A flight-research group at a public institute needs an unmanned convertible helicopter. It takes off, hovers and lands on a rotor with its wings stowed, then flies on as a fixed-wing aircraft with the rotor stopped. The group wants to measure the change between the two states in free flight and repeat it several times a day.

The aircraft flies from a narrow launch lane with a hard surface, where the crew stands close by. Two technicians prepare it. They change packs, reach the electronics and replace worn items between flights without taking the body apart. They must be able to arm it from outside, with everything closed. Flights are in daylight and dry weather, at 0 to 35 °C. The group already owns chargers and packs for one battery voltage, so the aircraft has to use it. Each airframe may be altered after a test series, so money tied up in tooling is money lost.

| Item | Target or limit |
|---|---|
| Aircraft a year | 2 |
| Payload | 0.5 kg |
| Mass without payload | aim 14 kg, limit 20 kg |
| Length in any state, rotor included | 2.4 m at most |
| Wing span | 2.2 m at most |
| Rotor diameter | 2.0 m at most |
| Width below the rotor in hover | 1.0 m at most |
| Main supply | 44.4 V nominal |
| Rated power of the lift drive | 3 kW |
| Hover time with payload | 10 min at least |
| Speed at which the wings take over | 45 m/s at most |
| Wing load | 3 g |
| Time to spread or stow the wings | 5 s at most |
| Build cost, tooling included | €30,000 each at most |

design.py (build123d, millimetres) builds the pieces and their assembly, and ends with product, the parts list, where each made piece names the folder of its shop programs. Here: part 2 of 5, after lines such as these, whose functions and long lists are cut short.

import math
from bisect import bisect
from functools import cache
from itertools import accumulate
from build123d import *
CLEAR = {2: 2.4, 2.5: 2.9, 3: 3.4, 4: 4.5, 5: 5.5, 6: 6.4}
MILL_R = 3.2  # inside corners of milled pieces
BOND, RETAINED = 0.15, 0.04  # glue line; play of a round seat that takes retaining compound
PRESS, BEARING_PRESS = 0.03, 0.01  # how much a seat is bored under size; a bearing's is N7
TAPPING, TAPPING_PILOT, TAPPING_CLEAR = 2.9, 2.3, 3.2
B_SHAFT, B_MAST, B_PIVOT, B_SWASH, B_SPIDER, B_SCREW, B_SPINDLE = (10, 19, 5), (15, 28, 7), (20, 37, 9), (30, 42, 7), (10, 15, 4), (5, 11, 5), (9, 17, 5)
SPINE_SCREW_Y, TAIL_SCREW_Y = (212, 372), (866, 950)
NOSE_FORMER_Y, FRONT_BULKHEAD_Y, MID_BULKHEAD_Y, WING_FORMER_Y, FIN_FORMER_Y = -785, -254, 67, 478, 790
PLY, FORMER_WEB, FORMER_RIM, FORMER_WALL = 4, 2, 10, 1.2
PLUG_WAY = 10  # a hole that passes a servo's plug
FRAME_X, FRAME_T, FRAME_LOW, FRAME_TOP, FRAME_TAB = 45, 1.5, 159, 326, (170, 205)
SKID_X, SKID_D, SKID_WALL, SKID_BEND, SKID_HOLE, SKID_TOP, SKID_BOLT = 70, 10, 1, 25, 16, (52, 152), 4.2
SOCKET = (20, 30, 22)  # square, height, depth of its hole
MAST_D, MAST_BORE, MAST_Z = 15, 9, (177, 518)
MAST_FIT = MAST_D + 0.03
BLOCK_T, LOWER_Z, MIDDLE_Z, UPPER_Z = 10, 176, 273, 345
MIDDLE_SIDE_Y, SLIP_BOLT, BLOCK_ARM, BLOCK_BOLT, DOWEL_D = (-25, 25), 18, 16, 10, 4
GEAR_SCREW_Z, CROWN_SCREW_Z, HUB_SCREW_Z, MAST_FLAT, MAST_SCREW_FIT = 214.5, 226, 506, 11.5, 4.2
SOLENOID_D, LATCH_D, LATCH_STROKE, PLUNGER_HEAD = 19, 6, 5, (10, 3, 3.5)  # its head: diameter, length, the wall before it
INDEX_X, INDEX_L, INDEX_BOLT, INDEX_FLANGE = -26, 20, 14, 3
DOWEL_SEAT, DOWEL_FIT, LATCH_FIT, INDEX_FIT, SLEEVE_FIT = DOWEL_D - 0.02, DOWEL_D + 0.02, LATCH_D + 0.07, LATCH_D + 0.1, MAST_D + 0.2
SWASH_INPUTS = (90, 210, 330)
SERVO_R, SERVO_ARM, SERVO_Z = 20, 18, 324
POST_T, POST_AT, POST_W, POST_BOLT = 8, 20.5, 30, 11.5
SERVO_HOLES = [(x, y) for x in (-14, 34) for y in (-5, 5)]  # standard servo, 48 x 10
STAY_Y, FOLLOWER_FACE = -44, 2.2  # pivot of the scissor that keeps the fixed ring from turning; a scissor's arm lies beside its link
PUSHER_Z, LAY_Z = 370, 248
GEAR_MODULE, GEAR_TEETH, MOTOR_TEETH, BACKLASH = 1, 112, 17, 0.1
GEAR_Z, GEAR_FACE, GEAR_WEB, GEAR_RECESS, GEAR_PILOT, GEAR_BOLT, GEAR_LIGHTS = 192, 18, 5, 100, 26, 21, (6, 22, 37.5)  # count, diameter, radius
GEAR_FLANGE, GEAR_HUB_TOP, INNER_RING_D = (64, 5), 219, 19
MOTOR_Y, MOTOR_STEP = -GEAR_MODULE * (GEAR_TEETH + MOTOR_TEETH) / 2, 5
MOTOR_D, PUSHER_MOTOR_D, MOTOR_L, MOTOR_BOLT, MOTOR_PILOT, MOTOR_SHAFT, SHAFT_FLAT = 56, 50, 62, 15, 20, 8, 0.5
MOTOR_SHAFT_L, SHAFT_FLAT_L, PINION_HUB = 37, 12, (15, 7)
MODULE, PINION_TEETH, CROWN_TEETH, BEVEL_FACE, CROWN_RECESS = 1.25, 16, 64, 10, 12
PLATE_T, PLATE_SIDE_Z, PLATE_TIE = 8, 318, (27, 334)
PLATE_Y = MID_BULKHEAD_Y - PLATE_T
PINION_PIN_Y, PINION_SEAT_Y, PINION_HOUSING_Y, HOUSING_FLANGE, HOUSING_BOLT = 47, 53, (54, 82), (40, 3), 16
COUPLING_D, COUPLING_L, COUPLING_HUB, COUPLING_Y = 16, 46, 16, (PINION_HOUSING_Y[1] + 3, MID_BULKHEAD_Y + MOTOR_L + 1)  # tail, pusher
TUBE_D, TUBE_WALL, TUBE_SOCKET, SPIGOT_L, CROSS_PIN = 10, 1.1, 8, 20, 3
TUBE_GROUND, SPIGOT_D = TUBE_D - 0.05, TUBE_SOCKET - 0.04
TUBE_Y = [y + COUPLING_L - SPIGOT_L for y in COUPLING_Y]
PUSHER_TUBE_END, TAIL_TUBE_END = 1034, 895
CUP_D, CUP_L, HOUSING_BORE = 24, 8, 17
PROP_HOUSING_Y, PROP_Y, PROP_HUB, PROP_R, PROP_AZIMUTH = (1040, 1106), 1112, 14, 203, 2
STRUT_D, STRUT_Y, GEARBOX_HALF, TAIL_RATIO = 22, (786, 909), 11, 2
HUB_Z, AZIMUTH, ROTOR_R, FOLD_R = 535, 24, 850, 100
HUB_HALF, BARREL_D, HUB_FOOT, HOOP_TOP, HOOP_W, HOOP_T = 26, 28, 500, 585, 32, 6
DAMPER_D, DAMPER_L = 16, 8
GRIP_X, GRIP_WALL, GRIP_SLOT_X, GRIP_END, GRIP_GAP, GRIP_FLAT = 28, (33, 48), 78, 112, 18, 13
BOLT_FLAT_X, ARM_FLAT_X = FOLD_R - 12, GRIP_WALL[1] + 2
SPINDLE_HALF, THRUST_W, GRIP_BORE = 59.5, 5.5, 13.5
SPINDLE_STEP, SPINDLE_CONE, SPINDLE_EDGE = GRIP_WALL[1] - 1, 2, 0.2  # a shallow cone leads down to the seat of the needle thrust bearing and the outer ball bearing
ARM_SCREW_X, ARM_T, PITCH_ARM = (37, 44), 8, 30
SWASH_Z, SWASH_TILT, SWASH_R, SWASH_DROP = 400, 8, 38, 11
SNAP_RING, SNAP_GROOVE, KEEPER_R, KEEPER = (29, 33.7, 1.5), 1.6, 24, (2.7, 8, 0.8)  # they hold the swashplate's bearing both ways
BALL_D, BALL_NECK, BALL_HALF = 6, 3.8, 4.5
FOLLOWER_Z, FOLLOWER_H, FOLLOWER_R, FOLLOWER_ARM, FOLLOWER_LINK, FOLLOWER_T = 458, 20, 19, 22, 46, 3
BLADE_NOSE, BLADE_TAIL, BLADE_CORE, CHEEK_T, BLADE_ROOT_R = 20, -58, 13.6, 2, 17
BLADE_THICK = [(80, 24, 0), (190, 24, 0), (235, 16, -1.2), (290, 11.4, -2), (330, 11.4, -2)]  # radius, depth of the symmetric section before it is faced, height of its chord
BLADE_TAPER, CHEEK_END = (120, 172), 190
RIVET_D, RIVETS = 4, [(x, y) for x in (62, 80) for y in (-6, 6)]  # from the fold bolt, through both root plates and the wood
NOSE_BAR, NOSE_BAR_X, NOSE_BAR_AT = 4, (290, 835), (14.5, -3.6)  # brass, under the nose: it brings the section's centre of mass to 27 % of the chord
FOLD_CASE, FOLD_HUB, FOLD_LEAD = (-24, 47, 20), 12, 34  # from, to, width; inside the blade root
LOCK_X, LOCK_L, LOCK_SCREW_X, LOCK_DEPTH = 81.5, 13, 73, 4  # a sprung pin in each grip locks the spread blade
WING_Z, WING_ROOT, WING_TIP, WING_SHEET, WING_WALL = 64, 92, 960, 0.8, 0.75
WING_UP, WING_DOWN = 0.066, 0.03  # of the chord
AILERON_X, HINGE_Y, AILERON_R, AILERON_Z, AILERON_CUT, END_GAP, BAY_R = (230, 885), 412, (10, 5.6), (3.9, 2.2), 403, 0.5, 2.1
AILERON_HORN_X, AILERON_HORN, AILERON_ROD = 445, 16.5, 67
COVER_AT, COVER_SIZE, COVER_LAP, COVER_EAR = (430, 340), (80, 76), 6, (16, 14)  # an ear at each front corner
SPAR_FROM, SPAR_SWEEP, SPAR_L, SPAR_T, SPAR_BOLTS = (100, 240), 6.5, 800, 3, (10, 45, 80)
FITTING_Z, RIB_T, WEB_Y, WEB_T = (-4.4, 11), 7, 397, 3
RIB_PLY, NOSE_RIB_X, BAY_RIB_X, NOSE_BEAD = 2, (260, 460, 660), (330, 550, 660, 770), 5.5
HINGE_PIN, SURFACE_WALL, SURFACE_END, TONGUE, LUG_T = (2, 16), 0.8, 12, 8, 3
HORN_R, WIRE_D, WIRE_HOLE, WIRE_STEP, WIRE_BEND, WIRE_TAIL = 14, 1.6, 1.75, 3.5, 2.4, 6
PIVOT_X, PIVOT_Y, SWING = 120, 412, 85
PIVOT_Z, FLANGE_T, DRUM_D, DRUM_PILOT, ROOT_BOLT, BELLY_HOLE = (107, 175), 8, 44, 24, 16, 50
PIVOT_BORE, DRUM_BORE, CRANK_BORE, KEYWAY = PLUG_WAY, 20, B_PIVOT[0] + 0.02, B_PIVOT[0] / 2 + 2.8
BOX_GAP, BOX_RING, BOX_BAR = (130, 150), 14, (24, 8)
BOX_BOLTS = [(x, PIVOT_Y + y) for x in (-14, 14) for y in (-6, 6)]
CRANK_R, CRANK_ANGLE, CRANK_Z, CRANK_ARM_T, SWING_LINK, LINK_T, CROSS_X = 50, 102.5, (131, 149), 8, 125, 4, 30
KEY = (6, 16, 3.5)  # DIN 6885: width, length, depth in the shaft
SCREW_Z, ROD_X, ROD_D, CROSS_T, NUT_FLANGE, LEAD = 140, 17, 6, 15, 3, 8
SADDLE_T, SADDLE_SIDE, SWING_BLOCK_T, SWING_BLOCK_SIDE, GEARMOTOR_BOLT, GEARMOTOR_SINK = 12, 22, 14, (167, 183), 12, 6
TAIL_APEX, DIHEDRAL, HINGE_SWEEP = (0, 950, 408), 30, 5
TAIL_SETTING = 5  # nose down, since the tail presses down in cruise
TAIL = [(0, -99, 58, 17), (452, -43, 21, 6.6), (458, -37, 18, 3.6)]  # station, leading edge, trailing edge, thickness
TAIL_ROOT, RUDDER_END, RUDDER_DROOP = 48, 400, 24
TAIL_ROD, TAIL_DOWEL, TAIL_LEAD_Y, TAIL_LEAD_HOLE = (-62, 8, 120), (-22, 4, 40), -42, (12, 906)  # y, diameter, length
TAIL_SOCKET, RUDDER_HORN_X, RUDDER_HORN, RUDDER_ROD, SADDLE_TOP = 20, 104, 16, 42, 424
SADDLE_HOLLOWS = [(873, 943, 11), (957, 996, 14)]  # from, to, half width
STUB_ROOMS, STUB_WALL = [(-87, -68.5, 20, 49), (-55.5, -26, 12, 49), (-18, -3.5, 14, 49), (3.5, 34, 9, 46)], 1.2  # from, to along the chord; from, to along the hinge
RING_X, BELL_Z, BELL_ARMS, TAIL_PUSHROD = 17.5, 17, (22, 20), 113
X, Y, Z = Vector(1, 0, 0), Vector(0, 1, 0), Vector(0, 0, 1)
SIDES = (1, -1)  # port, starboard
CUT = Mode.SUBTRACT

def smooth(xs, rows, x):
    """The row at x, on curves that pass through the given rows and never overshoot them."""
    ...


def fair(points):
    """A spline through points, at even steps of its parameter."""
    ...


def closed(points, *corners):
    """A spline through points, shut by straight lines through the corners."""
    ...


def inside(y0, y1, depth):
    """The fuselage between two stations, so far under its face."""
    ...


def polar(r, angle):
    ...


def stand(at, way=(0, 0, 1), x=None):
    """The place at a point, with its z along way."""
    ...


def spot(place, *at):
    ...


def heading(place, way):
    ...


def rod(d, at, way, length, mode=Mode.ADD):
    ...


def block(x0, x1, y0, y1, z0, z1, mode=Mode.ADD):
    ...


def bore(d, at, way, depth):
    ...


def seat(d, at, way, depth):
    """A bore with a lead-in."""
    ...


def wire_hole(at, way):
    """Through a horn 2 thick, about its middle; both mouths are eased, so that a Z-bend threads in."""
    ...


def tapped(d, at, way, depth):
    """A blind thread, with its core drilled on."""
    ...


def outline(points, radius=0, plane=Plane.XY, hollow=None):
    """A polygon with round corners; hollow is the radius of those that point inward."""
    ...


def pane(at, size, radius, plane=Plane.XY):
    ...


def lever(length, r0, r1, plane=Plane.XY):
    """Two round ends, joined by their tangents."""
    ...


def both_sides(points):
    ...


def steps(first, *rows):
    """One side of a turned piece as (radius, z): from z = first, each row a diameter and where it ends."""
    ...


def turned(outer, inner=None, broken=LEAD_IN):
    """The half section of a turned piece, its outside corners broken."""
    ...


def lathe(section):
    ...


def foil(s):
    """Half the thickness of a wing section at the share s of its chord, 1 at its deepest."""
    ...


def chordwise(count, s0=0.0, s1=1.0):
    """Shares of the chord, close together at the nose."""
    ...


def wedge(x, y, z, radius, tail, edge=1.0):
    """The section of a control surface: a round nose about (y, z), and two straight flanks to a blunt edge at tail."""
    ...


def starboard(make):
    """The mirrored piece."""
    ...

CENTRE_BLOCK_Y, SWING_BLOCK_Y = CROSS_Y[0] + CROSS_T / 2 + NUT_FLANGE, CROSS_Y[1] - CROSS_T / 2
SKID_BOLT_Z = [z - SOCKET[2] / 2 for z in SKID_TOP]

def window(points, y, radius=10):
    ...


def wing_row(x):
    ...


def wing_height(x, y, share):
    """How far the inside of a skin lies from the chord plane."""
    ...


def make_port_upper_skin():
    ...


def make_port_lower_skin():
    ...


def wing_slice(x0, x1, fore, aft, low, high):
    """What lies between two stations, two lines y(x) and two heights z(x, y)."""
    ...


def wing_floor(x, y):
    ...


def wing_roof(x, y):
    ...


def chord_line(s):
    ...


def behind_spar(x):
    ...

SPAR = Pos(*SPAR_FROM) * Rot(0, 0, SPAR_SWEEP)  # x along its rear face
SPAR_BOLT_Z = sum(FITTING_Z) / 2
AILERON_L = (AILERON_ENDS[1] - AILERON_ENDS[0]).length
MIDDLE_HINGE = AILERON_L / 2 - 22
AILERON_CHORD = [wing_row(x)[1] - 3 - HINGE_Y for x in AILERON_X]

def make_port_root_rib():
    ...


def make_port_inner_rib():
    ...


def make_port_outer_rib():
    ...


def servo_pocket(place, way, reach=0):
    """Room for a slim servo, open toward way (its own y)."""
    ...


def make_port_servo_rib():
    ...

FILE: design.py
@cache
def make_port_servo_cover():
    (x, y), (wide, long) = COVER_AT, COVER_SIZE
    front, reach = y - long / 2, wide / 2 + COVER_EAR[0]
    half = [(reach, front), (reach, front + COVER_EAR[1]), (wide / 2, front + COVER_EAR[1]), (wide / 2, y + long / 2)]

    def above(lift):
        return lambda x, y: wing_height(x, y, WING_UP) + WING_WALL + lift

    with BuildPart() as cover:
        add(wing_slice(x - reach - 1, x + reach + 1, lambda x: front - 1, lambda x: y + long / 2 + 1, above(BOND), above(BOND + 1.2)))
        extrude(outline([(x + a, b) for a, b in both_sides(half)], 3, hollow=3), 60, mode=Mode.INTERSECT)
    return cover.part


def ply_rib(x, fore, aft):
    """Flat, so that it serves either wing; from x outward, between two stations y."""
    nose, tail, _ = wing_row(x)
    ys = [nose + (tail - nose) * s for s in chordwise(9, *((y - nose) / (tail - nose) for y in (fore, aft)))]
    top = [(0, y, min(wing_roof(x + t, y) for t in (0, RIB_PLY))) for y in ys]
    bottom = [(0, y, max(wing_floor(x + t, y) for t in (0, RIB_PLY))) for y in ys[::-1]]
    least = min(ys[2], ys[-1], key=lambda y: wing_roof(x, y))
    low, high = wing_floor(x, least), wing_roof(x, least)
    with BuildPart() as rib:
        extrude(Face(Wire([fair(top), Edge.make_line(top[-1], bottom[0]), fair(bottom), Edge.make_line(bottom[-1], top[0])])), RIB_PLY, X)
        with BuildSketch(Plane.YZ):
            with Locations((round((fore + aft) / 2), round((low + high) / 2))):
                SlotOverall(round(aft - fore) - 22, round(high - low) - 8)
        extrude(amount=RIB_PLY, mode=CUT)
    return rib.part


def nose_rib(x):
    return ply_rib(x, wing_row(x)[0] + NOSE_BEAD + 2, behind_spar(x) - SPAR_T - 2 * BOND)


def bay_rib(x):
    return ply_rib(x, behind_spar(x + RIB_PLY), WEB_Y - BOND)


def make_inner_nose_rib():
    return nose_rib(NOSE_RIB_X[0])


def make_middle_nose_rib():
    return nose_rib(NOSE_RIB_X[1])


def make_outer_nose_rib():
    return nose_rib(NOSE_RIB_X[2])


def make_first_bay_rib():
    return bay_rib(BAY_RIB_X[0])


def make_second_bay_rib():
    return bay_rib(BAY_RIB_X[1])


def make_third_bay_rib():
    return bay_rib(BAY_RIB_X[2])


def make_fourth_bay_rib():
    return bay_rib(BAY_RIB_X[3])


@cache
def make_port_nose_bead():
    """Filled resin, which bonds to both skins behind their seam as the wing is closed."""
    with BuildPart() as bead:
        add(wing_slice(WING_ROOT + 2 + BOND, AILERON_X[1], chord_line(0.003), lambda x: wing_row(x)[0] + NOSE_BEAD, wing_floor, wing_roof))
    return bead.part


def web_outline(place, length, thick):
    """The edges of an upright web that ends at the plane y = 0 of its place."""
    faces = [[spot(place, s, y, 0) for y in (0, -thick)] for s in (length * k / 4 for k in range(5))]
    top = [(length * k / 4, round(min(wing_roof(p.X, p.Y) for p in pair) - 0.05, 1)) for k, pair in enumerate(faces)]
    bottom = [(length * k / 4, round(max(wing_floor(p.X, p.Y) for p in pair) + 0.05, 1)) for k, pair in enumerate(faces)]
    return bottom + top[::-1]


def make_spar():
    edges = web_outline(SPAR, SPAR_L, SPAR_T)
    with BuildPart() as spar:
        extrude(outline(edges, 0, Plane.XZ), SPAR_T)
        for s in SPAR_BOLTS:
            bore(CLEAR[5], (s, 0, SPAR_BOLT_Z), -Y, SPAR_T)
        for s in range(130, SPAR_L - 30, 50):
            low, high = (a[1] + (b[1] - a[1]) * s / SPAR_L for a, b in ((edges[0], edges[4]), (edges[-1], edges[5])))
            with BuildSketch(Plane.XZ):
                with Locations((s, round((low + high) / 2, 1))):
                    SlotOverall(38, round((high - low) / 2))
            extrude(amount=SPAR_T, mode=CUT)
    return spar.part


REAR_WEB = Pos(AILERON_X[0] - END_GAP + BOND, WEB_Y + WEB_T)


def make_rear_web():
    with BuildPart() as web:
        extrude(outline(web_outline(REAR_WEB, AILERON_X[1] - AILERON_X[0] + 2 * (END_GAP - BOND), WEB_T), 0, Plane.XZ), WEB_T)
    return web.part


ROOT_BOLTS = [polar(ROOT_BOLT, CRANK_ANGLE + 45 + 90 * k) for k in range(4)]
ROOT_LEAD = Pos(PIVOT_X, PIVOT_Y, 3) * Rot(0, 0, CRANK_ANGLE - 90)  # the way out for the servo's lead


@cache
def make_port_root_fitting():
    low, high = FITTING_Z
    pad = [tuple(spot(SPAR, s, 0, 0))[:2] for s in (0, SPAR_BOLTS[-1] + 10)]
    boss = [(PIVOT_X + x, PIVOT_Y + y) for x, y in (polar(DRUM_D / 2 + 3, a) for a in (-10, 57, 102, 147, 200))]
    with BuildPart() as fitting:
        extrude(outline([*pad, (pad[1][0] - 1, pad[1][1] + 14), *boss], 5, Plane.XY.offset(low)), high - low)
        extrude(outline([(109, 256), (176, 264), (135, 391), (108, 391)], 7, Plane.XY.offset(low)), high - low, mode=CUT)
        seat(DRUM_PILOT, (PIVOT_X, PIVOT_Y, high), -Z, 2.5)
        bore(DRUM_BORE, (PIVOT_X, PIVOT_Y, high), -Z, high - low)
        for x, y in ROOT_BOLTS:
            bore(CLEAR[5], (PIVOT_X + x, PIVOT_Y + y, low), Z, high - low)
            bore(9.5, (PIVOT_X + x, PIVOT_Y + y, low), Z, 5.4)
        for s in SPAR_BOLTS:
            tapped(5, spot(SPAR, s, 0, SPAR_BOLT_Z), heading(SPAR, Y), 10.5)
        bore(PLUG_WAY - 1, ROOT_LEAD.position, heading(ROOT_LEAD, X), 30)
    return fitting.part


def surface_body(x0, x1, size, wall=0.0):
    """A stretch of a control surface, so far under its face; size(x) gives its nose radius and chord."""
    sections = []
    for x in (x0, x1):
        radius, chord = size(x)
        sections.append(wedge(x, 0, 0, radius - wall, chord * (1 - wall / (radius - 0.5))))
    return Solid.make_loft(sections, ruled=True)


def surface_horn(x, reach, root):
    extrude(outline([(3, -root), (24, -root / 2), (3, -reach - 3), (-3, -reach - 3), (-3, -root)], 0, Plane.YZ.offset(x - 1)), 2)
    wire_hole((x, 0, -reach), X)


def aileron_size(x):
    return [a + (b - a) * x / AILERON_L for a, b in (AILERON_R, AILERON_CHORD)]


def aileron_half(end, way):
    """From the joint in the middle to one end, with two ribs inside."""
    joint = AILERON_L / 2
    with BuildPart() as room:
        add(surface_body(*sorted((joint - way, end - way * SURFACE_END)), aileron_size, SURFACE_WALL))
        for k in (1, 2):
            x = joint + (end - joint) * k / 3
            block(x - 0.5, x + 0.5, -20, 150, -20, 20, CUT)
            rod(6, (x - 1, 4, 0), X, 2)
    with BuildPart() as half:
        add(surface_body(*sorted((joint, end)), aileron_size))
        add(room.part, mode=CUT)
        bore(HINGE_PIN[0] + 0.1, (end, 0, 0), -way * X, HINGE_PIN[1] - RIB_T)
    return half.part


@cache
def make_port_inner_aileron():
    x, (pin, long) = AILERON_HORN_X - AILERON_X[0], HINGE_PIN
    with BuildPart() as knuckle:
        add(surface_body(MIDDLE_HINGE - long / 2, MIDDLE_HINGE + long / 2, aileron_size, SURFACE_WALL / 2))
        block(0, AILERON_L, 8, 150, -20, 20, CUT)
    with BuildPart() as aileron:
        add([aileron_half(0, -1), knuckle.part])
        block(MIDDLE_HINGE - LUG_T / 2 - END_GAP, MIDDLE_HINGE + LUG_T / 2 + END_GAP, -20, 4.5, -20, 20, CUT)
        bore(pin + BOND, (MIDDLE_HINGE - long / 2, 0, 0), X, long)
        surface_horn(x, AILERON_HORN, aileron_size(x)[0] - 2)
    return aileron.part


def make_hinge_lug():
    """Its foot is bonded to the rear web."""
    foot = WEB_Y + WEB_T + BOND - HINGE_Y
    with BuildPart() as lug:
        block(-9, 9, foot, foot + 1.5, -5, 5)
        block(-LUG_T / 2, LUG_T / 2, foot, 0, -3.4, 3.4)
        rod(6.8, (-LUG_T / 2, 0, 0), X, LUG_T)
        bore(HINGE_PIN[0] + 0.3, (-LUG_T / 2, 0, 0), X, LUG_T)
    return lug.part


@cache
def make_port_outer_aileron():
    """Its tongue is bonded into the inner half."""
    joint = AILERON_L / 2
    with BuildPart() as aileron:
        add(aileron_half(AILERON_L, 1))
        add(surface_body(joint, joint + 2, aileron_size, SURFACE_WALL / 2))
        add(surface_body(joint - TONGUE, joint + 2, aileron_size, SURFACE_WALL + BOND))
        add(surface_body(joint - TONGUE - 1, joint + 3, aileron_size, 2 * SURFACE_WALL + BOND), mode=CUT)
    return aileron.part


def wire_path(length):
    return [(-WIRE_TAIL, 0, -WIRE_STEP), (0, 0, -WIRE_STEP), (0, 0, WIRE_STEP), (length, 0, WIRE_STEP), (length, 0, -WIRE_STEP), (length + WIRE_TAIL, 0, -WIRE_STEP)]


def pushrod(length):
    """A wire with a Z-bend at each end."""
    with BuildPart() as wire:
        with BuildLine():
            FilletPolyline(*wire_path(length), radius=WIRE_BEND)
        with BuildSketch(Plane(wire_path(length)[0], z_dir=X)):
            Circle(WIRE_D / 2)
        sweep()
    return wire.part


def make_aileron_rod():
    return pushrod(AILERON_ROD)


def make_ruddervator_rod():
    return pushrod(RUDDER_ROD)


def make_tail_pitch_rod():
    return pushrod(TAIL_PUSHROD)


def make_starboard_upper_skin():
    return starboard(make_port_upper_skin)


def make_starboard_lower_skin():
    return starboard(make_port_lower_skin)


def make_starboard_root_rib():
    return starboard(make_port_root_rib)


def make_starboard_inner_rib():
    return starboard(make_port_inner_rib)


def make_starboard_outer_rib():
    return starboard(make_port_outer_rib)


def make_starboard_servo_rib():
    return starboard(make_port_servo_rib)


def make_starboard_servo_cover():
    return starboard(make_port_servo_cover)


def make_starboard_nose_bead():
    return starboard(make_port_nose_bead)


def make_starboard_root_fitting():
    return starboard(make_port_root_fitting)


def make_starboard_inner_aileron():
    return starboard(make_port_inner_aileron)


def make_starboard_outer_aileron():
    return starboard(make_port_outer_aileron)


PANEL = Pos(*TAIL_APEX) * Rot(0, -DIHEDRAL, 0) * Rot(0, 0, -HINGE_SWEEP) * Rot(TAIL_SETTING, 0, 0)
PANEL_LIE = Rot(0, -45, 0)  # the panel is drawn on the slant, as it lies in the printer
RUDDER_SERVO = stand((RUDDER_HORN_X, -RUDDER_ROD, HORN_R - RUDDER_HORN + 1), X, Y)
RUDDER_X = (TAIL_ROOT + END_GAP, RUDDER_END - END_GAP)


def tail_row(x):
    a, b = TAIL[:2] if x <= TAIL[1][0] else TAIL[1:]
    return [p + (q - p) * (x - a[0]) / (b[0] - a[0]) for p, q in zip(a[1:], b[1:])]


def tail_half(x, y):
    nose, tail, thick = tail_row(x)
    s = (y - nose) / (tail - nose)
    return thick / 2 * foil(s) + 0.5 * s


def tail_section(x, wall=0.0, between=None):
    nose, tail, _ = tail_row(x)
    span = [(y - nose) / (tail - nose) for y in between or (nose + 3, -tail_half(x, 0) - 2.5)] if wall else (0, 1)
    ys = [nose + (tail - nose) * s for s in chordwise(11, *span)]
    top, bottom = [(x, y, tail_half(x, y) - wall) for y in ys], [(x, y, wall - tail_half(x, y)) for y in ys[::-1]]
    if wall:
        return Wire([fair(top), Edge.make_line(top[-1], bottom[0]), fair(bottom), Edge.make_line(bottom[-1], top[0])])
    return closed(bottom + top[1:])


@cache
def make_port_tail_panel():
    with BuildPart() as room:
        add(Solid.make_loft([tail_section(x, 1) for x in (TAIL_ROOT + 5, TAIL[1][0] - 6)], ruled=True))
        block(0, TAIL_SOCKET + TAIL_ROD[2] + 6, TAIL_ROD[0] - 6, TAIL_ROD[0] + 6, -20, 20, CUT)
        block(0, RUDDER_HORN_X + 8, TAIL_ROD[0], 0, -20, 20, CUT)
    with BuildPart() as panel:
        add(Solid.make_loft([tail_section(x) for x in (TAIL_ROOT, TAIL[1][0], TAIL[2][0])], ruled=True))
        add(room.part, mode=CUT)
        extrude(outline([(TAIL_ROOT - 1, -tail_half(TAIL_ROOT, 0) - 0.6), (RUDDER_END, -tail_half(RUDDER_END, 0) - 0.6), (RUDDER_END, 80), (TAIL_ROOT - 1, 80)]), 20, both=True, mode=CUT)
        for y, d, length in (TAIL_ROD, TAIL_DOWEL):
            bore(d + 0.2, (TAIL_SOCKET, y, 0), X, length + 0.5)
        bore(PLUG_WAY, (TAIL_ROOT, TAIL_LEAD_Y, 0), X, 20)
        servo_pocket(RUDDER_SERVO, -1, 8)
        bore(6, (RUDDER_HORN_X, -35, 0), X, 12)  # lets the powder out
        bore(HINGE_PIN[0] + 0.3, (RUDDER_END, 0, 0), X, RIB_T + 0.5)
    with BuildPart() as laid:
        add(panel.part.transform_shape(Matrix(PANEL_LIE.wrapped.Transformation())))
    return laid.part


def ruddervator_size(x):
    return tail_half(x, 0) - 0.1, tail_row(x)[1]


@cache
def make_port_ruddervator():
    with BuildPart() as rudder:
        add(surface_body(*RUDDER_X, ruddervator_size))
        add(surface_body(RUDDER_X[0] + SURFACE_END, RUDDER_X[1] - SURFACE_END, ruddervator_size, SURFACE_WALL), mode=CUT)
        surface_horn(RUDDER_HORN_X, RUDDER_HORN, ruddervator_size(RUDDER_HORN_X)[0] - 2)
        bore(4.5, (RUDDER_X[0], 8, 0), X, SURFACE_END + 1)  # lets the powder out
        for x, way in zip(RUDDER_X, (X, -X)):
            bore(HINGE_PIN[0] + 0.1, (x, 0, 0), way, HINGE_PIN[1] - RIB_T)
    return rudder.part


def make_starboard_tail_panel():
    return starboard(make_port_tail_panel)


def make_starboard_ruddervator():
    return starboard(make_port_ruddervator)


def make_tail_saddle():
    with BuildPart() as stub:
        add(Solid.make_loft([tail_section(x) for x in (TAIL_SOCKET - 6, TAIL_ROOT)], ruled=True))
    with BuildPart() as holes:
        for y, d, length in (TAIL_ROD, TAIL_DOWEL):
            rod(d + 0.2, (TAIL_SOCKET, y, 0), X, TAIL_ROOT)
        for y0, y1, *ends in STUB_ROOMS:
            add(Solid.make_loft([tail_section(x, STUB_WALL, (y0, y1)) for x in ends], ruled=True))
        rod(HINGE_PIN[0] + 0.3, (TAIL_ROOT - RIB_T - 0.5, 0, 0), X, 10)
    with BuildPart() as saddle:
        extrude(pane((0, 922), (50, 164), 24, Plane.XY.offset(385)), SADDLE_TOP - 385)
        fillet(saddle.edges().group_by(Axis.Z)[-1], 11)
        add([PANEL * stub.part, (PANEL * stub.part).mirror(Plane.YZ)])
        for y0, y1, half in SADDLE_HOLLOWS:
            extrude(pane((0, (y0 + y1) / 2), (2 * half, y1 - y0), 6, Plane.XY.offset(385)), SADDLE_TOP - 388, mode=CUT)
        add([PANEL * holes.part, (PANEL * holes.part).mirror(Plane.YZ)], mode=CUT)
        for side in SIDES:
            bore(PLUG_WAY, (side * TAIL_LEAD_HOLE[0], TAIL_LEAD_HOLE[1], 380), Z, 35)
        for y in TAIL_SCREW_Y:
            bore(TAPPING_CLEAR, (0, y, 380), Z, 60)
        add(inside(830, 1020, -BOND), mode=CUT)
    return saddle.part


def bar(d, length):
    with BuildPart() as piece:
        rod(d, (0, 0, 0), Z, length)
    return piece.part


def make_tail_rod():
    return bar(*TAIL_ROD[1:])


# ---------------------------------------------------------------- frame and mast tower
SERVO_BAYS = [Rot(0, 0, a) for a in SWASH_INPUTS]  # x points out from the mast
POST_BOLTS = [tuple(spot(bay, SERVO_R + s * POST_BOLT, POST_AT + POST_T / 2, 0))[:2] for bay in SERVO_BAYS for s in SIDES]
SADDLE_Z = BOX_GAP[1] + BOX_BAR[1]
FRAME_HOLES = {
    "tower": [(y, LOWER_Z + BLOCK_T / 2) for y in (MOTOR_Y, 0)] + [(y, MIDDLE_Z + BLOCK_T / 2) for y in MIDDLE_SIDE_Y],
    "drive": [(PLATE_Y + PLATE_T / 2, PLATE_SIDE_Z)],
    "wing": [(SWING_BLOCK_Y - SWING_BLOCK_T / 2, z) for z in SWING_BLOCK_SIDE] + [(PIVOT_Y + s * SADDLE_SIDE, SADDLE_Z + SADDLE_T / 2 + 1) for s in SIDES],
}
FRAME_BOLTS = [hole for holes in FRAME_HOLES.values() for hole in holes]


def make_side_frame():
    y0, y1, (z0, z1) = FRONT_BULKHEAD_Y + PLY, WING_FORMER_Y, FRAME_TAB
    edge = [(y0, FRAME_LOW), (y1, FRAME_LOW), (y1, z0), (y1 + FORMER_WEB, z0), (y1 + FORMER_WEB, z1), (y1, z1), (y1, 220), (75, FRAME_TOP), (54, FRAME_TOP), (44, 286), (-40, 286), (y0, 220), (y0, z1), (y0 - PLY, z1), (y0 - PLY, z0), (y0, z0)]
    lights = [
        [(-238, 171), (-135, 171), (-238, 211)],
        [(-222, 217), (-118, 176), (-118, 249)],
        [(-106, 171), (-76, 171), (-76, 190), (-57, 190), (-106, 243)],
        [(-102, 254), (-40, 188), (54, 188), (54, 266), (-55, 268)],  # the main gear stands out through this one
        [(76, 171), (160, 171), (76, 294)],
        [(80, 308), (170, 178), (212, 277)],
        [(178, 171), (262, 171), (262, 194), (221, 270)],
        [(230, 273), (273, 196), (330, 246)],
        [(286, 171), (376, 171), (376, 180), (341, 242), (286, 194)],
        [(352, 241), (388, 181), (466, 181), (466, 210)],
    ]
    with BuildPart() as frame:
        extrude(outline(edge, 0, Plane.YZ), FRAME_T)
        for light in lights:
            extrude(outline(light, 4, Plane.YZ), FRAME_T, mode=CUT)
        for y, z in FRAME_BOLTS:
            bore(CLEAR[4], (0, y, z), X, FRAME_T)
    return frame.part


def side_threads(places):
    for y, z in places:
        for side in SIDES:
            tapped(4, (side * FRAME_X, y, z), -side * X, 8)


def housed(bearing, at, way, through):
    """A bearing's seat, with a lip under its outer ring."""
    seat(bearing[1] - BEARING_PRESS, at, way, bearing[2])
    bore(bearing[1] - (3 if bearing[1] < 40 else 5), at, way, through)


MOTOR_BOLTS = [polar(MOTOR_BOLT, 90 * k) for k in range(4)]
ROTOR_MOTOR_BOLTS = MOTOR_BOLTS[:3]  # the fourth would lie under the main gear


def arm_end():
    """Two threads and a dowel's hole, for the drive plate."""
    for side in SIDES:
        tapped(4, (side * BLOCK_BOLT, PLATE_Y, BLOCK_T / 2), -Y, 9)
    bore(DOWEL_SEAT, (0, PLATE_Y, BLOCK_T / 2), -Y, 8)


def make_lower_block():
    """The rotor's motor hangs under its front."""
    lug, step = [(FRAME_X, -5), (FRAME_X, 5)], MOTOR_D / 2 + 2
    front = [(8, MOTOR_Y - 21), (24, MOTOR_Y - 8), *((x, MOTOR_Y + y) for x, y in lug), (28, MOTOR_Y + 8), (18, -42)]
    with BuildPart() as piece:
        extrude(outline(both_sides([*front, (18, -24), (31, -19), (31, -5), *lug, (31, 5), (31, 19), (BLOCK_ARM, 24), (BLOCK_ARM, PLATE_Y)]), 1.5, hollow=4.5), BLOCK_T)
        block(-step, step, MOTOR_Y - step, MOTOR_Y + step, 0, MOTOR_STEP, CUT)
        housed(B_MAST, (0, 0, BLOCK_T), -Z, BLOCK_T)
        bore(MOTOR_PILOT, (0, MOTOR_Y, MOTOR_STEP), Z, BLOCK_T)
        for x, y in ROTOR_MOTOR_BOLTS:
            bore(CLEAR[4], (x, MOTOR_Y - y, MOTOR_STEP), Z, BLOCK_T)
        bore(LATCH_FIT, (INDEX_X, 0, 0), Z, BLOCK_T)
        for side in SIDES:
            bore(3, (0, side * SLIP_BOLT, 0), Z, BLOCK_T)
            bore(3, (INDEX_X, side * INDEX_BOLT, 0), Z, BLOCK_T)
        for at, size in (((0, -33), (24, 20)), ((0, 35), (21, 24)), ((22.5, 0), (9, 26))):
            extrude(pane(at, size, 4.4), BLOCK_T, mode=CUT)
        side_threads([(y, BLOCK_T / 2) for y in (MOTOR_Y, 0)])
        arm_end()
    return piece.part


def make_middle_block():
    with BuildPart() as piece:
        extrude(outline([(-FRAME_X, -31), (-20, -44), (-10, -44), (8, -31), (FRAME_X, -31), (FRAME_X, 31), (BLOCK_ARM, 31), (BLOCK_ARM, PLATE_Y), (-BLOCK_ARM, PLATE_Y), (-BLOCK_ARM, 38), (-30, 38), (-FRAME_X, 31)], 1.5, hollow=6), BLOCK_T)
        housed(B_MAST, (0, 0, 0), Z, BLOCK_T)
        for x, y in POST_BOLTS:
            bore(CLEAR[3], (x, y, 0), Z, BLOCK_T)
        for light in ([(8, -24), (32, -24), (40, -16), (40, -1), (19, 1)], [(-40, -19), (-18, -13), (-20, 2), (-40, 2)], [(-19, 18), (12, 18), (10.5, 47), (-10.5, 47), (-19, 26)]):
            extrude(outline(light, MILL_R), BLOCK_T, mode=CUT)
        side_threads([(y, BLOCK_T / 2) for y in MIDDLE_SIDE_Y])
        arm_end()
    return piece.part


def make_upper_block():
    lobes = [tuple(spot(Rot(0, 0, a), 47, y, 0))[:2] for a in (10, 130) for y in (-7, 7)]
    with BuildPart() as piece:
        extrude(outline([*lobes, (-22, -42), (-8, STAY_Y - 5), (FOLLOWER_FACE, STAY_Y - 5), (FOLLOWER_FACE, -35), (11, -29), (17, -10)], 2, hollow=4.5), BLOCK_T)
        for bay in SERVO_BAYS:
            bore(12, spot(bay, SERVO_R, POST_AT + POST_T / 2, 0), Z, BLOCK_T)
        housed(B_MAST, (0, 0, BLOCK_T), -Z, BLOCK_T)
        for x, y in POST_BOLTS:
            bore(CLEAR[3], (x, y, 0), Z, BLOCK_T)
        tapped(3, (FOLLOWER_FACE, STAY_Y, BLOCK_T / 2), -X, 6)
    return piece.part


def make_servo_post():
    """About the servo's output, x downward."""
    top, foot = SERVO_Z - UPPER_Z, SERVO_Z - MIDDLE_Z - BLOCK_T
    with BuildPart() as post:
        block(top, foot, -POST_W / 2, POST_W / 2, -POST_T, 0)
        extrude(pane((10, 0), (41.6, 21.6), 2.2), -POST_T, mode=CUT)
        for x, y in SERVO_HOLES:
            bore(2.5, (x, y, 0), -Z, POST_T)
        for side in SIDES:
            tapped(3, (top, side * POST_BOLT, -POST_T / 2), X, 7)
            tapped(3, (foot, side * POST_BOLT, -POST_T / 2), -X, 7)
    return post.part


MAST_THREADS = ((GEAR_SCREW_Z, Y), (CROWN_SCREW_Z, Y), (HUB_SCREW_Z, X))


def make_mast():
    with BuildPart() as mast:
        rod(MAST_D, (0, 0, MAST_Z[0]), Z, MAST_Z[1] - MAST_Z[0])
        seat(MAST_BORE, (0, 0, MAST_Z[0]), Z, MAST_Z[1] - MAST_Z[0])  # the slip ring's rotor enters at the foot
        for z, way in MAST_THREADS:
            bore(4, Z * z - way * MAST_D, way, 2 * MAST_D)
    return mast.part


# ---------------------------------------------------------------- transmission
GEAR_BOLTS = [polar(GEAR_BOLT, 45 + 90 * k) for k in range(4)]
HOUSING_BOLTS = [polar(HOUSING_BOLT, a) for a in (90, 210, 330)]
PUSHER_BOLTS = [polar(MOTOR_BOLT, 45 + 90 * k) for k in range(4)]
BLOCK_ENDS = [z + BLOCK_T / 2 for z in (LOWER_Z, MIDDLE_Z)]
# its foot stands on the lower bearing's inner ring; the crown wheel and the sleeve over it take the rotor's lift to the middle bearing
GEAR_HUB = turned(steps(LOWER_Z + BLOCK_T, (INNER_RING_D, GEAR_Z - GEAR_FLANGE[1]), (GEAR_FLANGE[0], GEAR_Z), (GEAR_PILOT - 0.05, GEAR_HUB_TOP)), steps(LOWER_Z + BLOCK_T, (MAST_FIT, GEAR_HUB_TOP)))
GEAR_FLAT_Z, SLEEVE_FOOT = GEAR_SCREW_Z - 4.5, LAY_Z - CROWN_RECESS


def spur(teeth):
    """Involute teeth of the main stage, one of them on +x."""
    r, lean = GEAR_MODULE * teeth / 2, math.radians(20)
    base, root, tip = r * math.cos(lean), r - 1.25 * GEAR_MODULE, r + GEAR_MODULE
    start = max(base, root)

    def half(at):
        turn = math.acos(min(base / at, 1))
        return math.degrees((math.pi * GEAR_MODULE / 2 - BACKLASH) / (2 * r) + math.tan(lean) - lean - math.tan(turn) + turn)

    flanks = [[polar(at, 360 * k / teeth - side * half(at)) for at in (root, start, (start + tip) / 2, tip)] for k in range(teeth) for side in SIDES]
    edges = [Edge.make_three_point_arc(*flank[1:]) for flank in flanks] + [Edge.make_line(*flank[:2]) for flank in flanks if start > root]
    edges += [Edge.make_line(a[-1], b[-1]) for a, b in zip(flanks[::2], flanks[1::2])]
    edges += [Edge.make_line(a[0], b[0]) for a, b in zip(flanks[1::2], [*flanks[2::2], flanks[0]])]
    return Face(Wire.combine(edges)[0])


def gear_wheel(rim):
    count, light, radius = GEAR_LIGHTS
    with BuildPart() as wheel:
        extrude(rim, GEAR_FACE, Z)
        bore(GEAR_RECESS, (0, 0, GEAR_WEB), Z, GEAR_FACE)
        bore(GEAR_PILOT, (0, 0, 0), Z, GEAR_WEB)
        for x, y in GEAR_BOLTS:
            bore(CLEAR[4], (x, y, 0), Z, GEAR_WEB)
        for k in range(count):
            bore(light, (*polar(radius, 360 * k / count), 0), Z, GEAR_WEB)
    return wheel.part

def make_main_gear():
    return gear_wheel(spur(GEAR_TEETH))


def make_gear_hub():
    """The index pin enters its flange when the blades stand crosswise."""
    with BuildPart() as hub:
        lathe(GEAR_HUB)
        for side in SIDES:
            block(-14, 14, side * MAST_FLAT, side * 14, GEAR_FLAT_Z, GEAR_HUB_TOP, CUT)
            bore(MAST_SCREW_FIT, (0, side * MAST_FLAT, GEAR_SCREW_Z), -side * Y, MAST_FLAT)
        for x, y in GEAR_BOLTS:
            bore(4, (x, y, GEAR_Z), -Z, GEAR_FLANGE[1])
        seat(INDEX_FIT, (INDEX_X, 0, GEAR_Z - GEAR_FLANGE[1]), Z, GEAR_FLANGE[1])
    return hub.part


def make_mast_sleeve():
    return revolved(turned(steps(SLEEVE_FOOT, (INNER_RING_D, MIDDLE_Z)), steps(SLEEVE_FOOT, (SLEEVE_FIT, MIDDLE_Z)), 0))


def make_drive_plate():
    """Upright behind the mast, from y = 0 to its thickness; dowelled to both blocks, it keeps the bevel gears in mesh."""
    spine = [(BLOCK_ARM, LOWER_Z), (BLOCK_ARM, LOWER_Z + BLOCK_T), (9, 198), (9, 224), (20, 237), (20, 256), (BLOCK_ARM, 268), (BLOCK_ARM, 286)]
    with BuildPart() as plate:
        extrude(outline(both_sides([*spine, (FRAME_X, PLATE_SIDE_Z - 6), (FRAME_X, PLATE_SIDE_Z + 6), (16, 357), (16, PUSHER_Z + 16)]), 2, Plane.XZ, 8), -PLATE_T)
        window(both_sides([(8, 290), (35, 316), (10, 346)]), 0, 6.5)
        seat(CUP_D, (0, PLATE_T, LAY_Z), -Y, PLATE_T)
        bore(MOTOR_PILOT, (0, 0, PUSHER_Z), Y, PLATE_T)
        for x, z in HOUSING_BOLTS:
            bore(3, (x, 0, LAY_Z + z), Y, PLATE_T)
        for x, z in PUSHER_BOLTS:
            bore(CLEAR[4], (x, 0, PUSHER_Z + z), Y, PLATE_T)
        for z in BLOCK_ENDS:
            bore(DOWEL_FIT, (0, 0, z), Y, PLATE_T)
            for side in SIDES:
                bore(CLEAR[4], (side * BLOCK_BOLT, 0, z), Y, PLATE_T)
        for side in SIDES:
            bore(4, (side * PLATE_TIE[0], 0, PLATE_TIE[1]), Y, PLATE_T)
        side_threads([(PLATE_T / 2, PLATE_SIDE_Z)])
    return plate.part


# shafts are drawn along z, at the stations that they have along the fuselage
JOURNAL, SEAT = B_SHAFT[0] + 0.01, B_SHAFT[1] - BEARING_PRESS  # k6, N7
JOURNAL_Y, LAYSHAFT_END = (PINION_SEAT_Y + 0.5, PINION_HOUSING_Y[1]), COUPLING_Y[0] + COUPLING_HUB
LAYSHAFT = turned(steps(31, (8, JOURNAL_Y[0]), (JOURNAL, JOURNAL_Y[1]), (13, COUPLING_Y[0] - 1), (MOTOR_SHAFT, LAYSHAFT_END)))
PINION_HOUSING = turned(
    steps(PINION_HOUSING_Y[0], (CUP_D - 0.03, MID_BULKHEAD_Y), (HOUSING_FLANGE[0], MID_BULKHEAD_Y + HOUSING_FLANGE[1]), (CUP_D, PINION_HOUSING_Y[1])),
    steps(PINION_HOUSING_Y[0], (SEAT, PINION_HOUSING_Y[0] + B_SHAFT[2]), (HOUSING_BORE, PINION_HOUSING_Y[1] - B_SHAFT[2]), (SEAT, PINION_HOUSING_Y[1])),
)
PROP_THREAD = (PROP_Y + PROP_HUB - 2, PROP_Y + PROP_HUB + 14)
PROP_SHAFT = turned(steps(PUSHER_TUBE_END - SPIGOT_L, (SPIGOT_D, PUSHER_TUBE_END), (JOURNAL, PROP_HOUSING_Y[1]), (12.5, PROP_HOUSING_Y[1] + 1.5), (22, PROP_Y), (8, PROP_THREAD[1])))
PROP_PIN_Y, TAIL_PIN_Y = PUSHER_TUBE_END - SPIGOT_L / 2, TAIL_TUBE_END - SPIGOT_L / 2
CUP = turned(steps(0, (CUP_D, CUP_L)), steps(0, (B_SHAFT[1] - 0.5, B_SHAFT[2]), (16, CUP_L)))  # the rubber stretches over the bearing, and lets the shaft find its line
PROP_HOUSING = turned(steps(PROP_HOUSING_Y[0], (CUP_D, PROP_HOUSING_Y[1])), steps(PROP_HOUSING_Y[0], (SEAT, PROP_HOUSING_Y[0] + B_SHAFT[2]), (HOUSING_BORE, PROP_HOUSING_Y[1] - B_SHAFT[2]), (SEAT, PROP_HOUSING_Y[1])))
STRUT = turned(steps(STRUT_Y[0], (STRUT_D, STRUT_Y[1])), steps(STRUT_Y[0], (SEAT, STRUT_Y[0] + B_SHAFT[2]), (HOUSING_BORE, STRUT_Y[1] - 12), (19.05, STRUT_Y[1])))


def revolved(section, *pins, d=CROSS_PIN):
    with BuildPart() as piece:
        lathe(section)
        for z in pins:
            bore(d, (-20, 0, z), X, 40)
    return piece.part


def keyseat(key, radius, z):
    """In a shaft along z, toward +x; P9, so that the key sticks."""
    wide = key[0] - 0.02
    extrude(pane((0, z), (wide, key[1]), wide / 2 - 0.01, Plane.YZ.offset(radius - key[2])), 5, mode=CUT)


def make_layshaft():
    with BuildPart() as shaft:
        add(revolved(LAYSHAFT, PINION_PIN_Y))
        block(MOTOR_SHAFT / 2 - SHAFT_FLAT, MOTOR_SHAFT, -4, 4, LAYSHAFT_END - SHAFT_FLAT_L, LAYSHAFT_END, CUT)
    return shaft.part


def make_pinion_housing():
    with BuildPart() as housing:
        lathe(PINION_HOUSING)
        for x, z in HOUSING_BOLTS:
            bore(CLEAR[3], (x, -z, MID_BULKHEAD_Y), Z, HOUSING_FLANGE[1])
    return housing.part


def make_propeller_shaft():
    return revolved(PROP_SHAFT, PROP_PIN_Y)


def drive_tube(start, end):
    bores = steps(start, (TUBE_D - 2 * TUBE_WALL, end - SPIGOT_L - 2), (TUBE_SOCKET, end))
    return revolved(turned(steps(start, (TUBE_GROUND, end)), bores, 0), start + SPIGOT_L / 2, end - SPIGOT_L / 2)


def make_pusher_tube():
    return drive_tube(TUBE_Y[1], PUSHER_TUBE_END)


def make_tail_tube():
    return drive_tube(TUBE_Y[0], TAIL_TUBE_END)


def make_propeller_housing():
    return revolved(PROP_HOUSING)


def make_tail_strut():
    return revolved(STRUT, TAIL_PIN_Y, d=5)


# ---------------------------------------------------------------- rotor head: x runs along the blades
SPINDLE_END = [(B_SHAFT[0] / 2, SPINDLE_STEP - SPINDLE_CONE), *steps(SPINDLE_STEP, (B_SPINDLE[0], SPINDLE_HALF - SPINDLE_EDGE)), (B_SPINDLE[0] / 2 - SPINDLE_EDGE, SPINDLE_HALF)]
SPINDLE = turned([(r, -z) for r, z in SPINDLE_END[::-1]] + SPINDLE_END, broken=0)
SPINDLE_THREAD = 13
GRIP = turned(steps(GRIP_X, (BARREL_D, GRIP_END)), steps(GRIP_X, (SEAT, GRIP_WALL[0]), (GRIP_BORE, GRIP_WALL[1]), (B_SPINDLE[1] + RETAINED, SPINDLE_HALF + 1), (SOLENOID_D + RETAINED, GRIP_END)))
SWASH_BEARING_Z, SWASH_BALL_W = -15, 9
SPIGOT_END = SWASH_BEARING_Z - SNAP_GROOVE - 1.5
TURNING_RING = turned(steps(SPIGOT_END, (B_SWASH[0] + BEARING_PRESS, SWASH_BEARING_Z + B_SWASH[2]), (33, -5), (53, SWASH_BALL_W / 2)), steps(SPIGOT_END, (26, SWASH_BEARING_Z + 2), (24, -SWASH_BALL_W / 2), (26 + RETAINED, SWASH_BALL_W / 2)))
RING_FLAT = PITCH_ARM - BALL_HALF


def make_hub():
    foot, top, hoop = HUB_FOOT - HUB_Z, BARREL_D / 2, HOOP_TOP - HUB_Z
    with BuildPart() as hub:
        rod(BARREL_D, (-HUB_HALF, 0, 0), X, 2 * HUB_HALF)
        extrude(outline(both_sides([(MAST_FLAT, foot), (MAST_FLAT, foot + 11), (HOOP_W / 2, -4), (HOOP_W / 2, top - 6), (9, top + 2)]), 0, Plane.YZ, 8), MAST_FLAT, both=True)
        extrude(pane((0, hoop / 2), (HOOP_W, hoop), 8, Plane.YZ), HOOP_T / 2, both=True)
        for side in SIDES:
            extrude(pane((side * 8, hoop - 14), (9, 20), 4.4, Plane.YZ), HOOP_T, both=True, mode=CUT)
            seat(DAMPER_D, (side * HUB_HALF, 0, 0), -side * X, DAMPER_L)
            bore(MAST_SCREW_FIT, (side * MAST_FLAT, 0, HUB_SCREW_Z - HUB_Z), -side * X, MAST_FLAT)
        bore(B_SHAFT[0] + 1, (-HUB_HALF, 0, 0), X, 2 * HUB_HALF)
        seat(MAST_FIT, (0, 0, foot), Z, MAST_Z[1] - HUB_FOOT)
        bore(MAST_BORE + 1, (0, 0, foot), Z, 25)
        bore(7, (0, -HOOP_W, -12.5), Y, 2 * HOOP_W)  # for the leads to the fold motors and locks
    return hub.part


def make_spindle():
    with BuildPart() as spindle:
        lathe(SPINDLE)
        for side in SIDES:
            tapped(6, (0, 0, side * SPINDLE_HALF), -side * Z, SPINDLE_THREAD)
    return spindle.part


def make_grip():
    """Along z; the blade's bolt lies along x, and the pitch arm sits on the flat toward -y."""
    with BuildPart() as grip:
        lathe(GRIP)
        block(-GRIP_GAP / 2, GRIP_GAP / 2, -20, 20, GRIP_SLOT_X, GRIP_END, CUT)
        block(-20, 20, -GRIP_FLAT, -20, GRIP_X, ARM_FLAT_X, CUT)
        for side in SIDES:
            block(side * GRIP_FLAT, side * 20, -20, 20, BOLT_FLAT_X, GRIP_END, CUT)
        bore(CLEAR[6] - 0.3, (-20, 0, FOLD_R), X, 40)
        for z in ARM_SCREW_X:
            bore(3, (0, -GRIP_FLAT, z), Y, GRIP_FLAT)
        bore(4, (BARREL_D / 2, 0, LOCK_SCREW_X), -X, BARREL_D / 2)
        bore(3.5, (-BARREL_D / 2, 0, LOCK_SCREW_X), X, BARREL_D / 2)  # for the lock's lead
    return grip.part


def make_pitch_arm():
    with BuildPart() as arm:
        extrude(outline([(32, GRIP_FLAT), (49, GRIP_FLAT), (49, GRIP_FLAT + 6), (33, GRIP_FLAT + 6), (17, PITCH_ARM + 4), (BALL_HALF, PITCH_ARM + 4), (BALL_HALF, PITCH_ARM - 4), (14, PITCH_ARM - 4), (26, GRIP_FLAT + 2)], 1.5, hollow=MILL_R), ARM_T / 2, both=True)
        for x in ARM_SCREW_X:
            bore(CLEAR[3], (x, GRIP_FLAT, 0), Y, 20)
        tapped(2.5, (BALL_HALF, PITCH_ARM, 0), X, 6)
    return arm.part


def make_turning_ring():
    with BuildPart() as ring:
        lathe(TURNING_RING)
        add(Pos(0, 0, SWASH_BEARING_Z - SNAP_GROOVE) * make_ring(SNAP_RING[0], SNAP_RING[1], SNAP_GROOVE), mode=CUT)
        for k in range(4):
            out = Rot(0, 0, 90 * k)
            with Locations(out * Pos(RING_FLAT + 5, 0, 0)):
                Box(10, 30, 12, mode=CUT)
            tapped(2.5, spot(out, RING_FLAT, 0, 0), -heading(out, X), 6)
    return ring.part


FIXED_RING_Z, STAY_LUG = (SWASH_BEARING_Z, SWASH_BEARING_Z + B_SWASH[2] + 1.5), 6


def make_fixed_ring():
    low, high = FIXED_RING_Z
    with BuildPart() as ring:
        with BuildSketch(Plane.XY.offset(low)) as plan:
            Circle(B_SWASH[1] / 2 + 4)
            with PolarLocations((SWASH_R - BALL_HALF) / 2, len(SWASH_INPUTS), SWASH_INPUTS[0]):
                Rectangle(SWASH_R - BALL_HALF, 9)
            with Locations((-BALL_HALF, 0)):
                Rectangle(STAY_LUG, SWASH_R + 4, align=Align.MAX)
            fillet([v for v in plan.vertices() if math.hypot(v.X, v.Y) < 26], 4.5)
        extrude(amount=high - low)
        housed(B_SWASH, (0, 0, low), Z, high - low)
        for a in SWASH_INPUTS:
            bore(2.5, (*polar(KEEPER_R, a), low), Z, high - low)
            tapped(2.5, (*polar(SWASH_R - BALL_HALF, a), -SWASH_DROP), (*polar(-1, a), 0), 6)
        bore(2.5, (-BALL_HALF, -SWASH_R, -SWASH_DROP), -X, STAY_LUG)
    return ring.part


def make_follower_block():
    lugs = [(FOLLOWER_R + 4, -FOLLOWER_FACE - 3), (FOLLOWER_R + 4, FOLLOWER_FACE), (10.5, FOLLOWER_FACE), (10.5, 7.5), (7, 11), (-7, 11), (-13.5, FOLLOWER_FACE + 3)]
    with BuildPart() as piece:
        extrude(outline([*lugs, *((-x, -y) for x, y in lugs)], 1.2, hollow=MILL_R), FOLLOWER_H / 2, both=True)
        seat(MAST_FIT, (0, 0, FOLLOWER_H / 2), -Z, FOLLOWER_H)
        for side in SIDES:
            bore(3, (side * FOLLOWER_R, side * FOLLOWER_FACE, 0), -side * Y, 12)
            bore(4, (0, side * 11, 0), -side * Y, 11)
    return piece.part


def make_follower_arm():
    with BuildPart() as arm:
        extrude(lever(FOLLOWER_ARM, 4.5, 4.5), FOLLOWER_T)
        for x in (0, FOLLOWER_ARM):
            bore(4.1, (x, 0, 0), Z, FOLLOWER_T)
    return arm.part


def blade_section(x):
    """Symmetric, so that it does not twist itself; thin toward its tail, to keep its mass forward."""
    deep, rise = smooth([r[0] for r in BLADE_THICK], [r[1:] for r in BLADE_THICK], min(x, BLADE_THICK[-1][0]))
    side = [(BLADE_NOSE - (BLADE_NOSE - BLADE_TAIL) * s, 0.58 * deep * foil(s) * (1 - 0.55 * s) + 0.45 * s) for s in chordwise(13)]
    return closed([(x, y, rise - z) for y, z in side[::-1]] + [(x, y, rise + z) for y, z in side[1:]])


def blade_plan():
    with BuildSketch(Plane.XY.offset(-BLADE_CORE / 2)) as plan:
        with BuildLine():
            Polyline((FOLD_R, -BLADE_ROOT_R), (BLADE_TAPER[0], -BLADE_ROOT_R), (BLADE_TAPER[1] + 1, BLADE_TAIL - 1), (ROTOR_R, BLADE_TAIL - 1), (ROTOR_R, BLADE_NOSE + 1), (BLADE_TAPER[1], BLADE_NOSE + 1), (FOLD_R, BLADE_ROOT_R))
            ThreePointArc((FOLD_R, BLADE_ROOT_R), (FOLD_R - BLADE_ROOT_R, 0), (FOLD_R, -BLADE_ROOT_R))
        make_face()
    return plan.sketch


NOSE_BAR_L, GROOVE_FLOOR = NOSE_BAR_X[1] - NOSE_BAR_X[0], NOSE_BAR_AT[1] + NOSE_BAR / 2 + 0.1


def bar_groove():
    """Blind at both ends, so that the bar cannot fly out; it is filled flush under the paint."""
    return pane((sum(NOSE_BAR_X) / 2, NOSE_BAR_AT[0]), (NOSE_BAR_L + NOSE_BAR, NOSE_BAR + 0.2), NOSE_BAR / 2, Plane.XY.offset(GROOVE_FLOOR))


def make_blade():
    x0, x1, wide = FOLD_CASE
    with BuildPart() as blade:
        add(Solid.make_loft([blade_section(x) for x in range(80, ROTOR_R + 21, 20)]))
        extrude(blade_plan(), BLADE_CORE, Z, mode=Mode.INTERSECT)
        extrude(pane((FOLD_R + (x0 + x1) / 2, 0), (x1 - x0 + 0.4, wide + 0.4), 4.2), 10, both=True, mode=CUT)
        extrude(bar_groove(), -BLADE_CORE, mode=CUT)
        for x, y in RIVETS:
            bore(RIVET_D + 0.1, (FOLD_R + x, y, -BLADE_CORE / 2), Z, BLADE_CORE)
    return blade.part


def make_nose_bar():
    with BuildPart() as piece:
        Box(NOSE_BAR, NOSE_BAR, NOSE_BAR_L)
    return piece.part


def make_root_plate():
    with BuildPart() as plate:
        extrude(lever(CHEEK_END - FOLD_R - 13, BLADE_ROOT_R - 1, 13), CHEEK_T)
        bore(FOLD_HUB + 0.1, (0, 0, 0), Z, CHEEK_T)
        bore(4, (FOLD_LEAD, 0, 0), Z, CHEEK_T)  # for the fold motor's lead
        for x, y in RIVETS:
            bore(RIVET_D + 0.1, (x, y, 0), Z, CHEEK_T)
    return plate.part


# ---------------------------------------------------------------- wing box
SHOULDER_Z = PIVOT_Z[0] + FLANGE_T + 1
PIVOT_NUT_Z = BOX_GAP[1] + BOX_RING
SPACER_D, SPACER_L = 25, CRANK_Z[0] - SHOULDER_Z - B_PIVOT[2]
SPACER = turned(steps(0, (SPACER_D, SPACER_L)), steps(0, (B_PIVOT[0] + 0.1, SPACER_L)), 0.2)
PIVOT = turned(steps(PIVOT_Z[0], (DRUM_D, SHOULDER_Z - 1), (SPACER_D, SHOULDER_Z), (B_PIVOT[0], PIVOT_Z[1])), steps(PIVOT_Z[0], (DRUM_PILOT, PIVOT_Z[0] + 2.5), (PIVOT_BORE, PIVOT_Z[1])))
DRUM_Z = WING_Z + FITTING_Z[1]
DRUM = turned(steps(DRUM_Z - 2, (DRUM_PILOT - 0.05, DRUM_Z), (DRUM_D, PIVOT_Z[0]), (DRUM_PILOT - 0.05, PIVOT_Z[0] + 2)), steps(DRUM_Z - 2, (DRUM_BORE, PIVOT_Z[0] + 2)))
FLANGE_BOLTS = [polar(ROOT_BOLT, 45 + 90 * k) for k in range(4)]
DRUM_LIGHTS = [polar(ROOT_BOLT + 0.5, 90 * k + s * 15) for k in range(4) for s in SIDES]
KEY_Z = sum(CRANK_Z) / 2


def make_wing_pivot():
    with BuildPart() as pivot:
        lathe(PIVOT)
        keyseat(KEY, B_PIVOT[0] / 2, KEY_Z)
        for x, y in FLANGE_BOLTS:
            bore(5, (x, y, PIVOT_Z[0]), Z, FLANGE_T)
    return pivot.part


def make_pivot_spacer():
    return revolved(SPACER)


def make_wing_drum():
    with BuildPart() as drum:
        lathe(DRUM)
        for x, y in FLANGE_BOLTS:
            bore(CLEAR[5], (x, y, DRUM_Z), Z, PIVOT_Z[0] - DRUM_Z)
        for x, y in DRUM_LIGHTS:
            bore(7, (x, y, DRUM_Z), Z, PIVOT_Z[0] - DRUM_Z)
    return drum.part


def make_box_plate():
    """Its flat face looks into the box."""
    with BuildPart() as plate:
        with BuildSketch() as plan:
            Rectangle(2 * PIVOT_X, BOX_BAR[0])
            with GridLocations(2 * PIVOT_X, 0, 2, 1):
                Circle(B_PIVOT[1] / 2 + 4)
            fillet([v for v in plan.vertices() if abs(v.X) < PIVOT_X - 10], 12)
            with GridLocations(PIVOT_X - 2, 0, 2, 1):
                SlotOverall(64, 10, mode=CUT)
        extrude(amount=BOX_BAR[1])
        for side in SIDES:
            rod(B_PIVOT[1] + 8, (side * PIVOT_X, 0, 0), Z, BOX_RING)
            housed(B_PIVOT, (side * PIVOT_X, 0, BOX_RING), -Z, BOX_RING)
        for x, y in BOX_BOLTS:
            bore(CLEAR[4], (x, y - PIVOT_Y, 0), Z, BOX_BAR[1])
    return plate.part


def make_centre_block():
    (low, high), front = BOX_GAP, CENTRE_BLOCK_Y
    with BuildPart() as piece:
        extrude(outline(both_sides([(23, front), (23, front + 15), (13, front + 17), (13, PIVOT_Y - 14), (18.5, PIVOT_Y - 11), (18.5, PIVOT_Y + BOX_BAR[0] / 2)]), 1, Plane.XY.offset(low), 3.2), high - low)
        extrude(pane((0, PIVOT_Y - 6), (17, 28), 6.5, Plane.XY.offset(low)), high - low, mode=CUT)
        for x, y in BOX_BOLTS:
            bore(4, (x, y, low), Z, high - low)
        seat(B_SCREW[1] - BEARING_PRESS, (0, front, SCREW_Z), Y, B_SCREW[2])
        bore(9, (0, front, SCREW_Z), Y, 24)
        for side in SIDES:
            bore(ROD_D - PRESS, (side * ROD_X, front, SCREW_Z), Y, 12)
    return piece.part


def make_wing_saddle():
    y, z = SADDLE_SIDE, SADDLE_T / 2 + 1
    half = [(FRAME_X, -y - 5), (FRAME_X, -y + 5), (31, -y + 5), (21, -6), (21, 6), (31, y - 5), (FRAME_X, y - 5), (FRAME_X, y + 5), (27, y + 5), (12, 12)]
    with BuildPart() as saddle:
        extrude(outline(both_sides([(12, -12), (27, -y - 5), *half]), 1.5, hollow=MILL_R), SADDLE_T)
        for x, at in BOX_BOLTS:
            bore(CLEAR[4], (x, at - PIVOT_Y, 0), Z, SADDLE_T)
        side_threads([(s * y, z) for s in SIDES])
    return saddle.part


def make_swing_block():
    """Its stop face is at y = 0; its two arms take the skids' rear legs."""
    top, socket = SKID_TOP[1] + 2, SKID_TOP[1] - SOCKET[2]
    arm = [(SKID_X - 7, top - 10), (SKID_X - 7, socket), (SKID_X + 7, socket), (SKID_X + 7, top), (FRAME_X, top)]
    lug = [(FRAME_X, SWING_BLOCK_SIDE[1] + 4.5), (34, SWING_BLOCK_SIDE[1] + 4.5), (34, FRAME_LOW)]
    with BuildPart() as piece:
        extrude(outline(both_sides([(6, SCREW_Z - 17), (22.5, SCREW_Z - 4), (22.5, top - 10), *arm, *lug, (6, FRAME_LOW - 1)]), 1.5, Plane.XZ, 4.2), SWING_BLOCK_T)
        bore(12.1, (0, 0, SCREW_Z), -Y, SWING_BLOCK_T)
        for side in SIDES:
            bore(ROD_D, (side * ROD_X, 0, SCREW_Z), -Y, SWING_BLOCK_T)
            bore(CLEAR[3], (0, 0, SCREW_Z + side * GEARMOTOR_BOLT), -Y, SWING_BLOCK_T)
            bore(6.5, (0, 0, SCREW_Z + side * GEARMOTOR_BOLT), -Y, GEARMOTOR_SINK)
            seat(SKID_D + 0.2, (side * SKID_X, -SWING_BLOCK_T / 2, socket), Z, top - socket)
            bore(SKID_BOLT, (side * SKID_X, 0, SKID_BOLT_Z[1]), -Y, SWING_BLOCK_T)
        side_threads([(-SWING_BLOCK_T / 2, z) for z in SWING_BLOCK_SIDE])
    return piece.part


LINK_Z = CRANK_Z[0] + CRANK_ARM_T
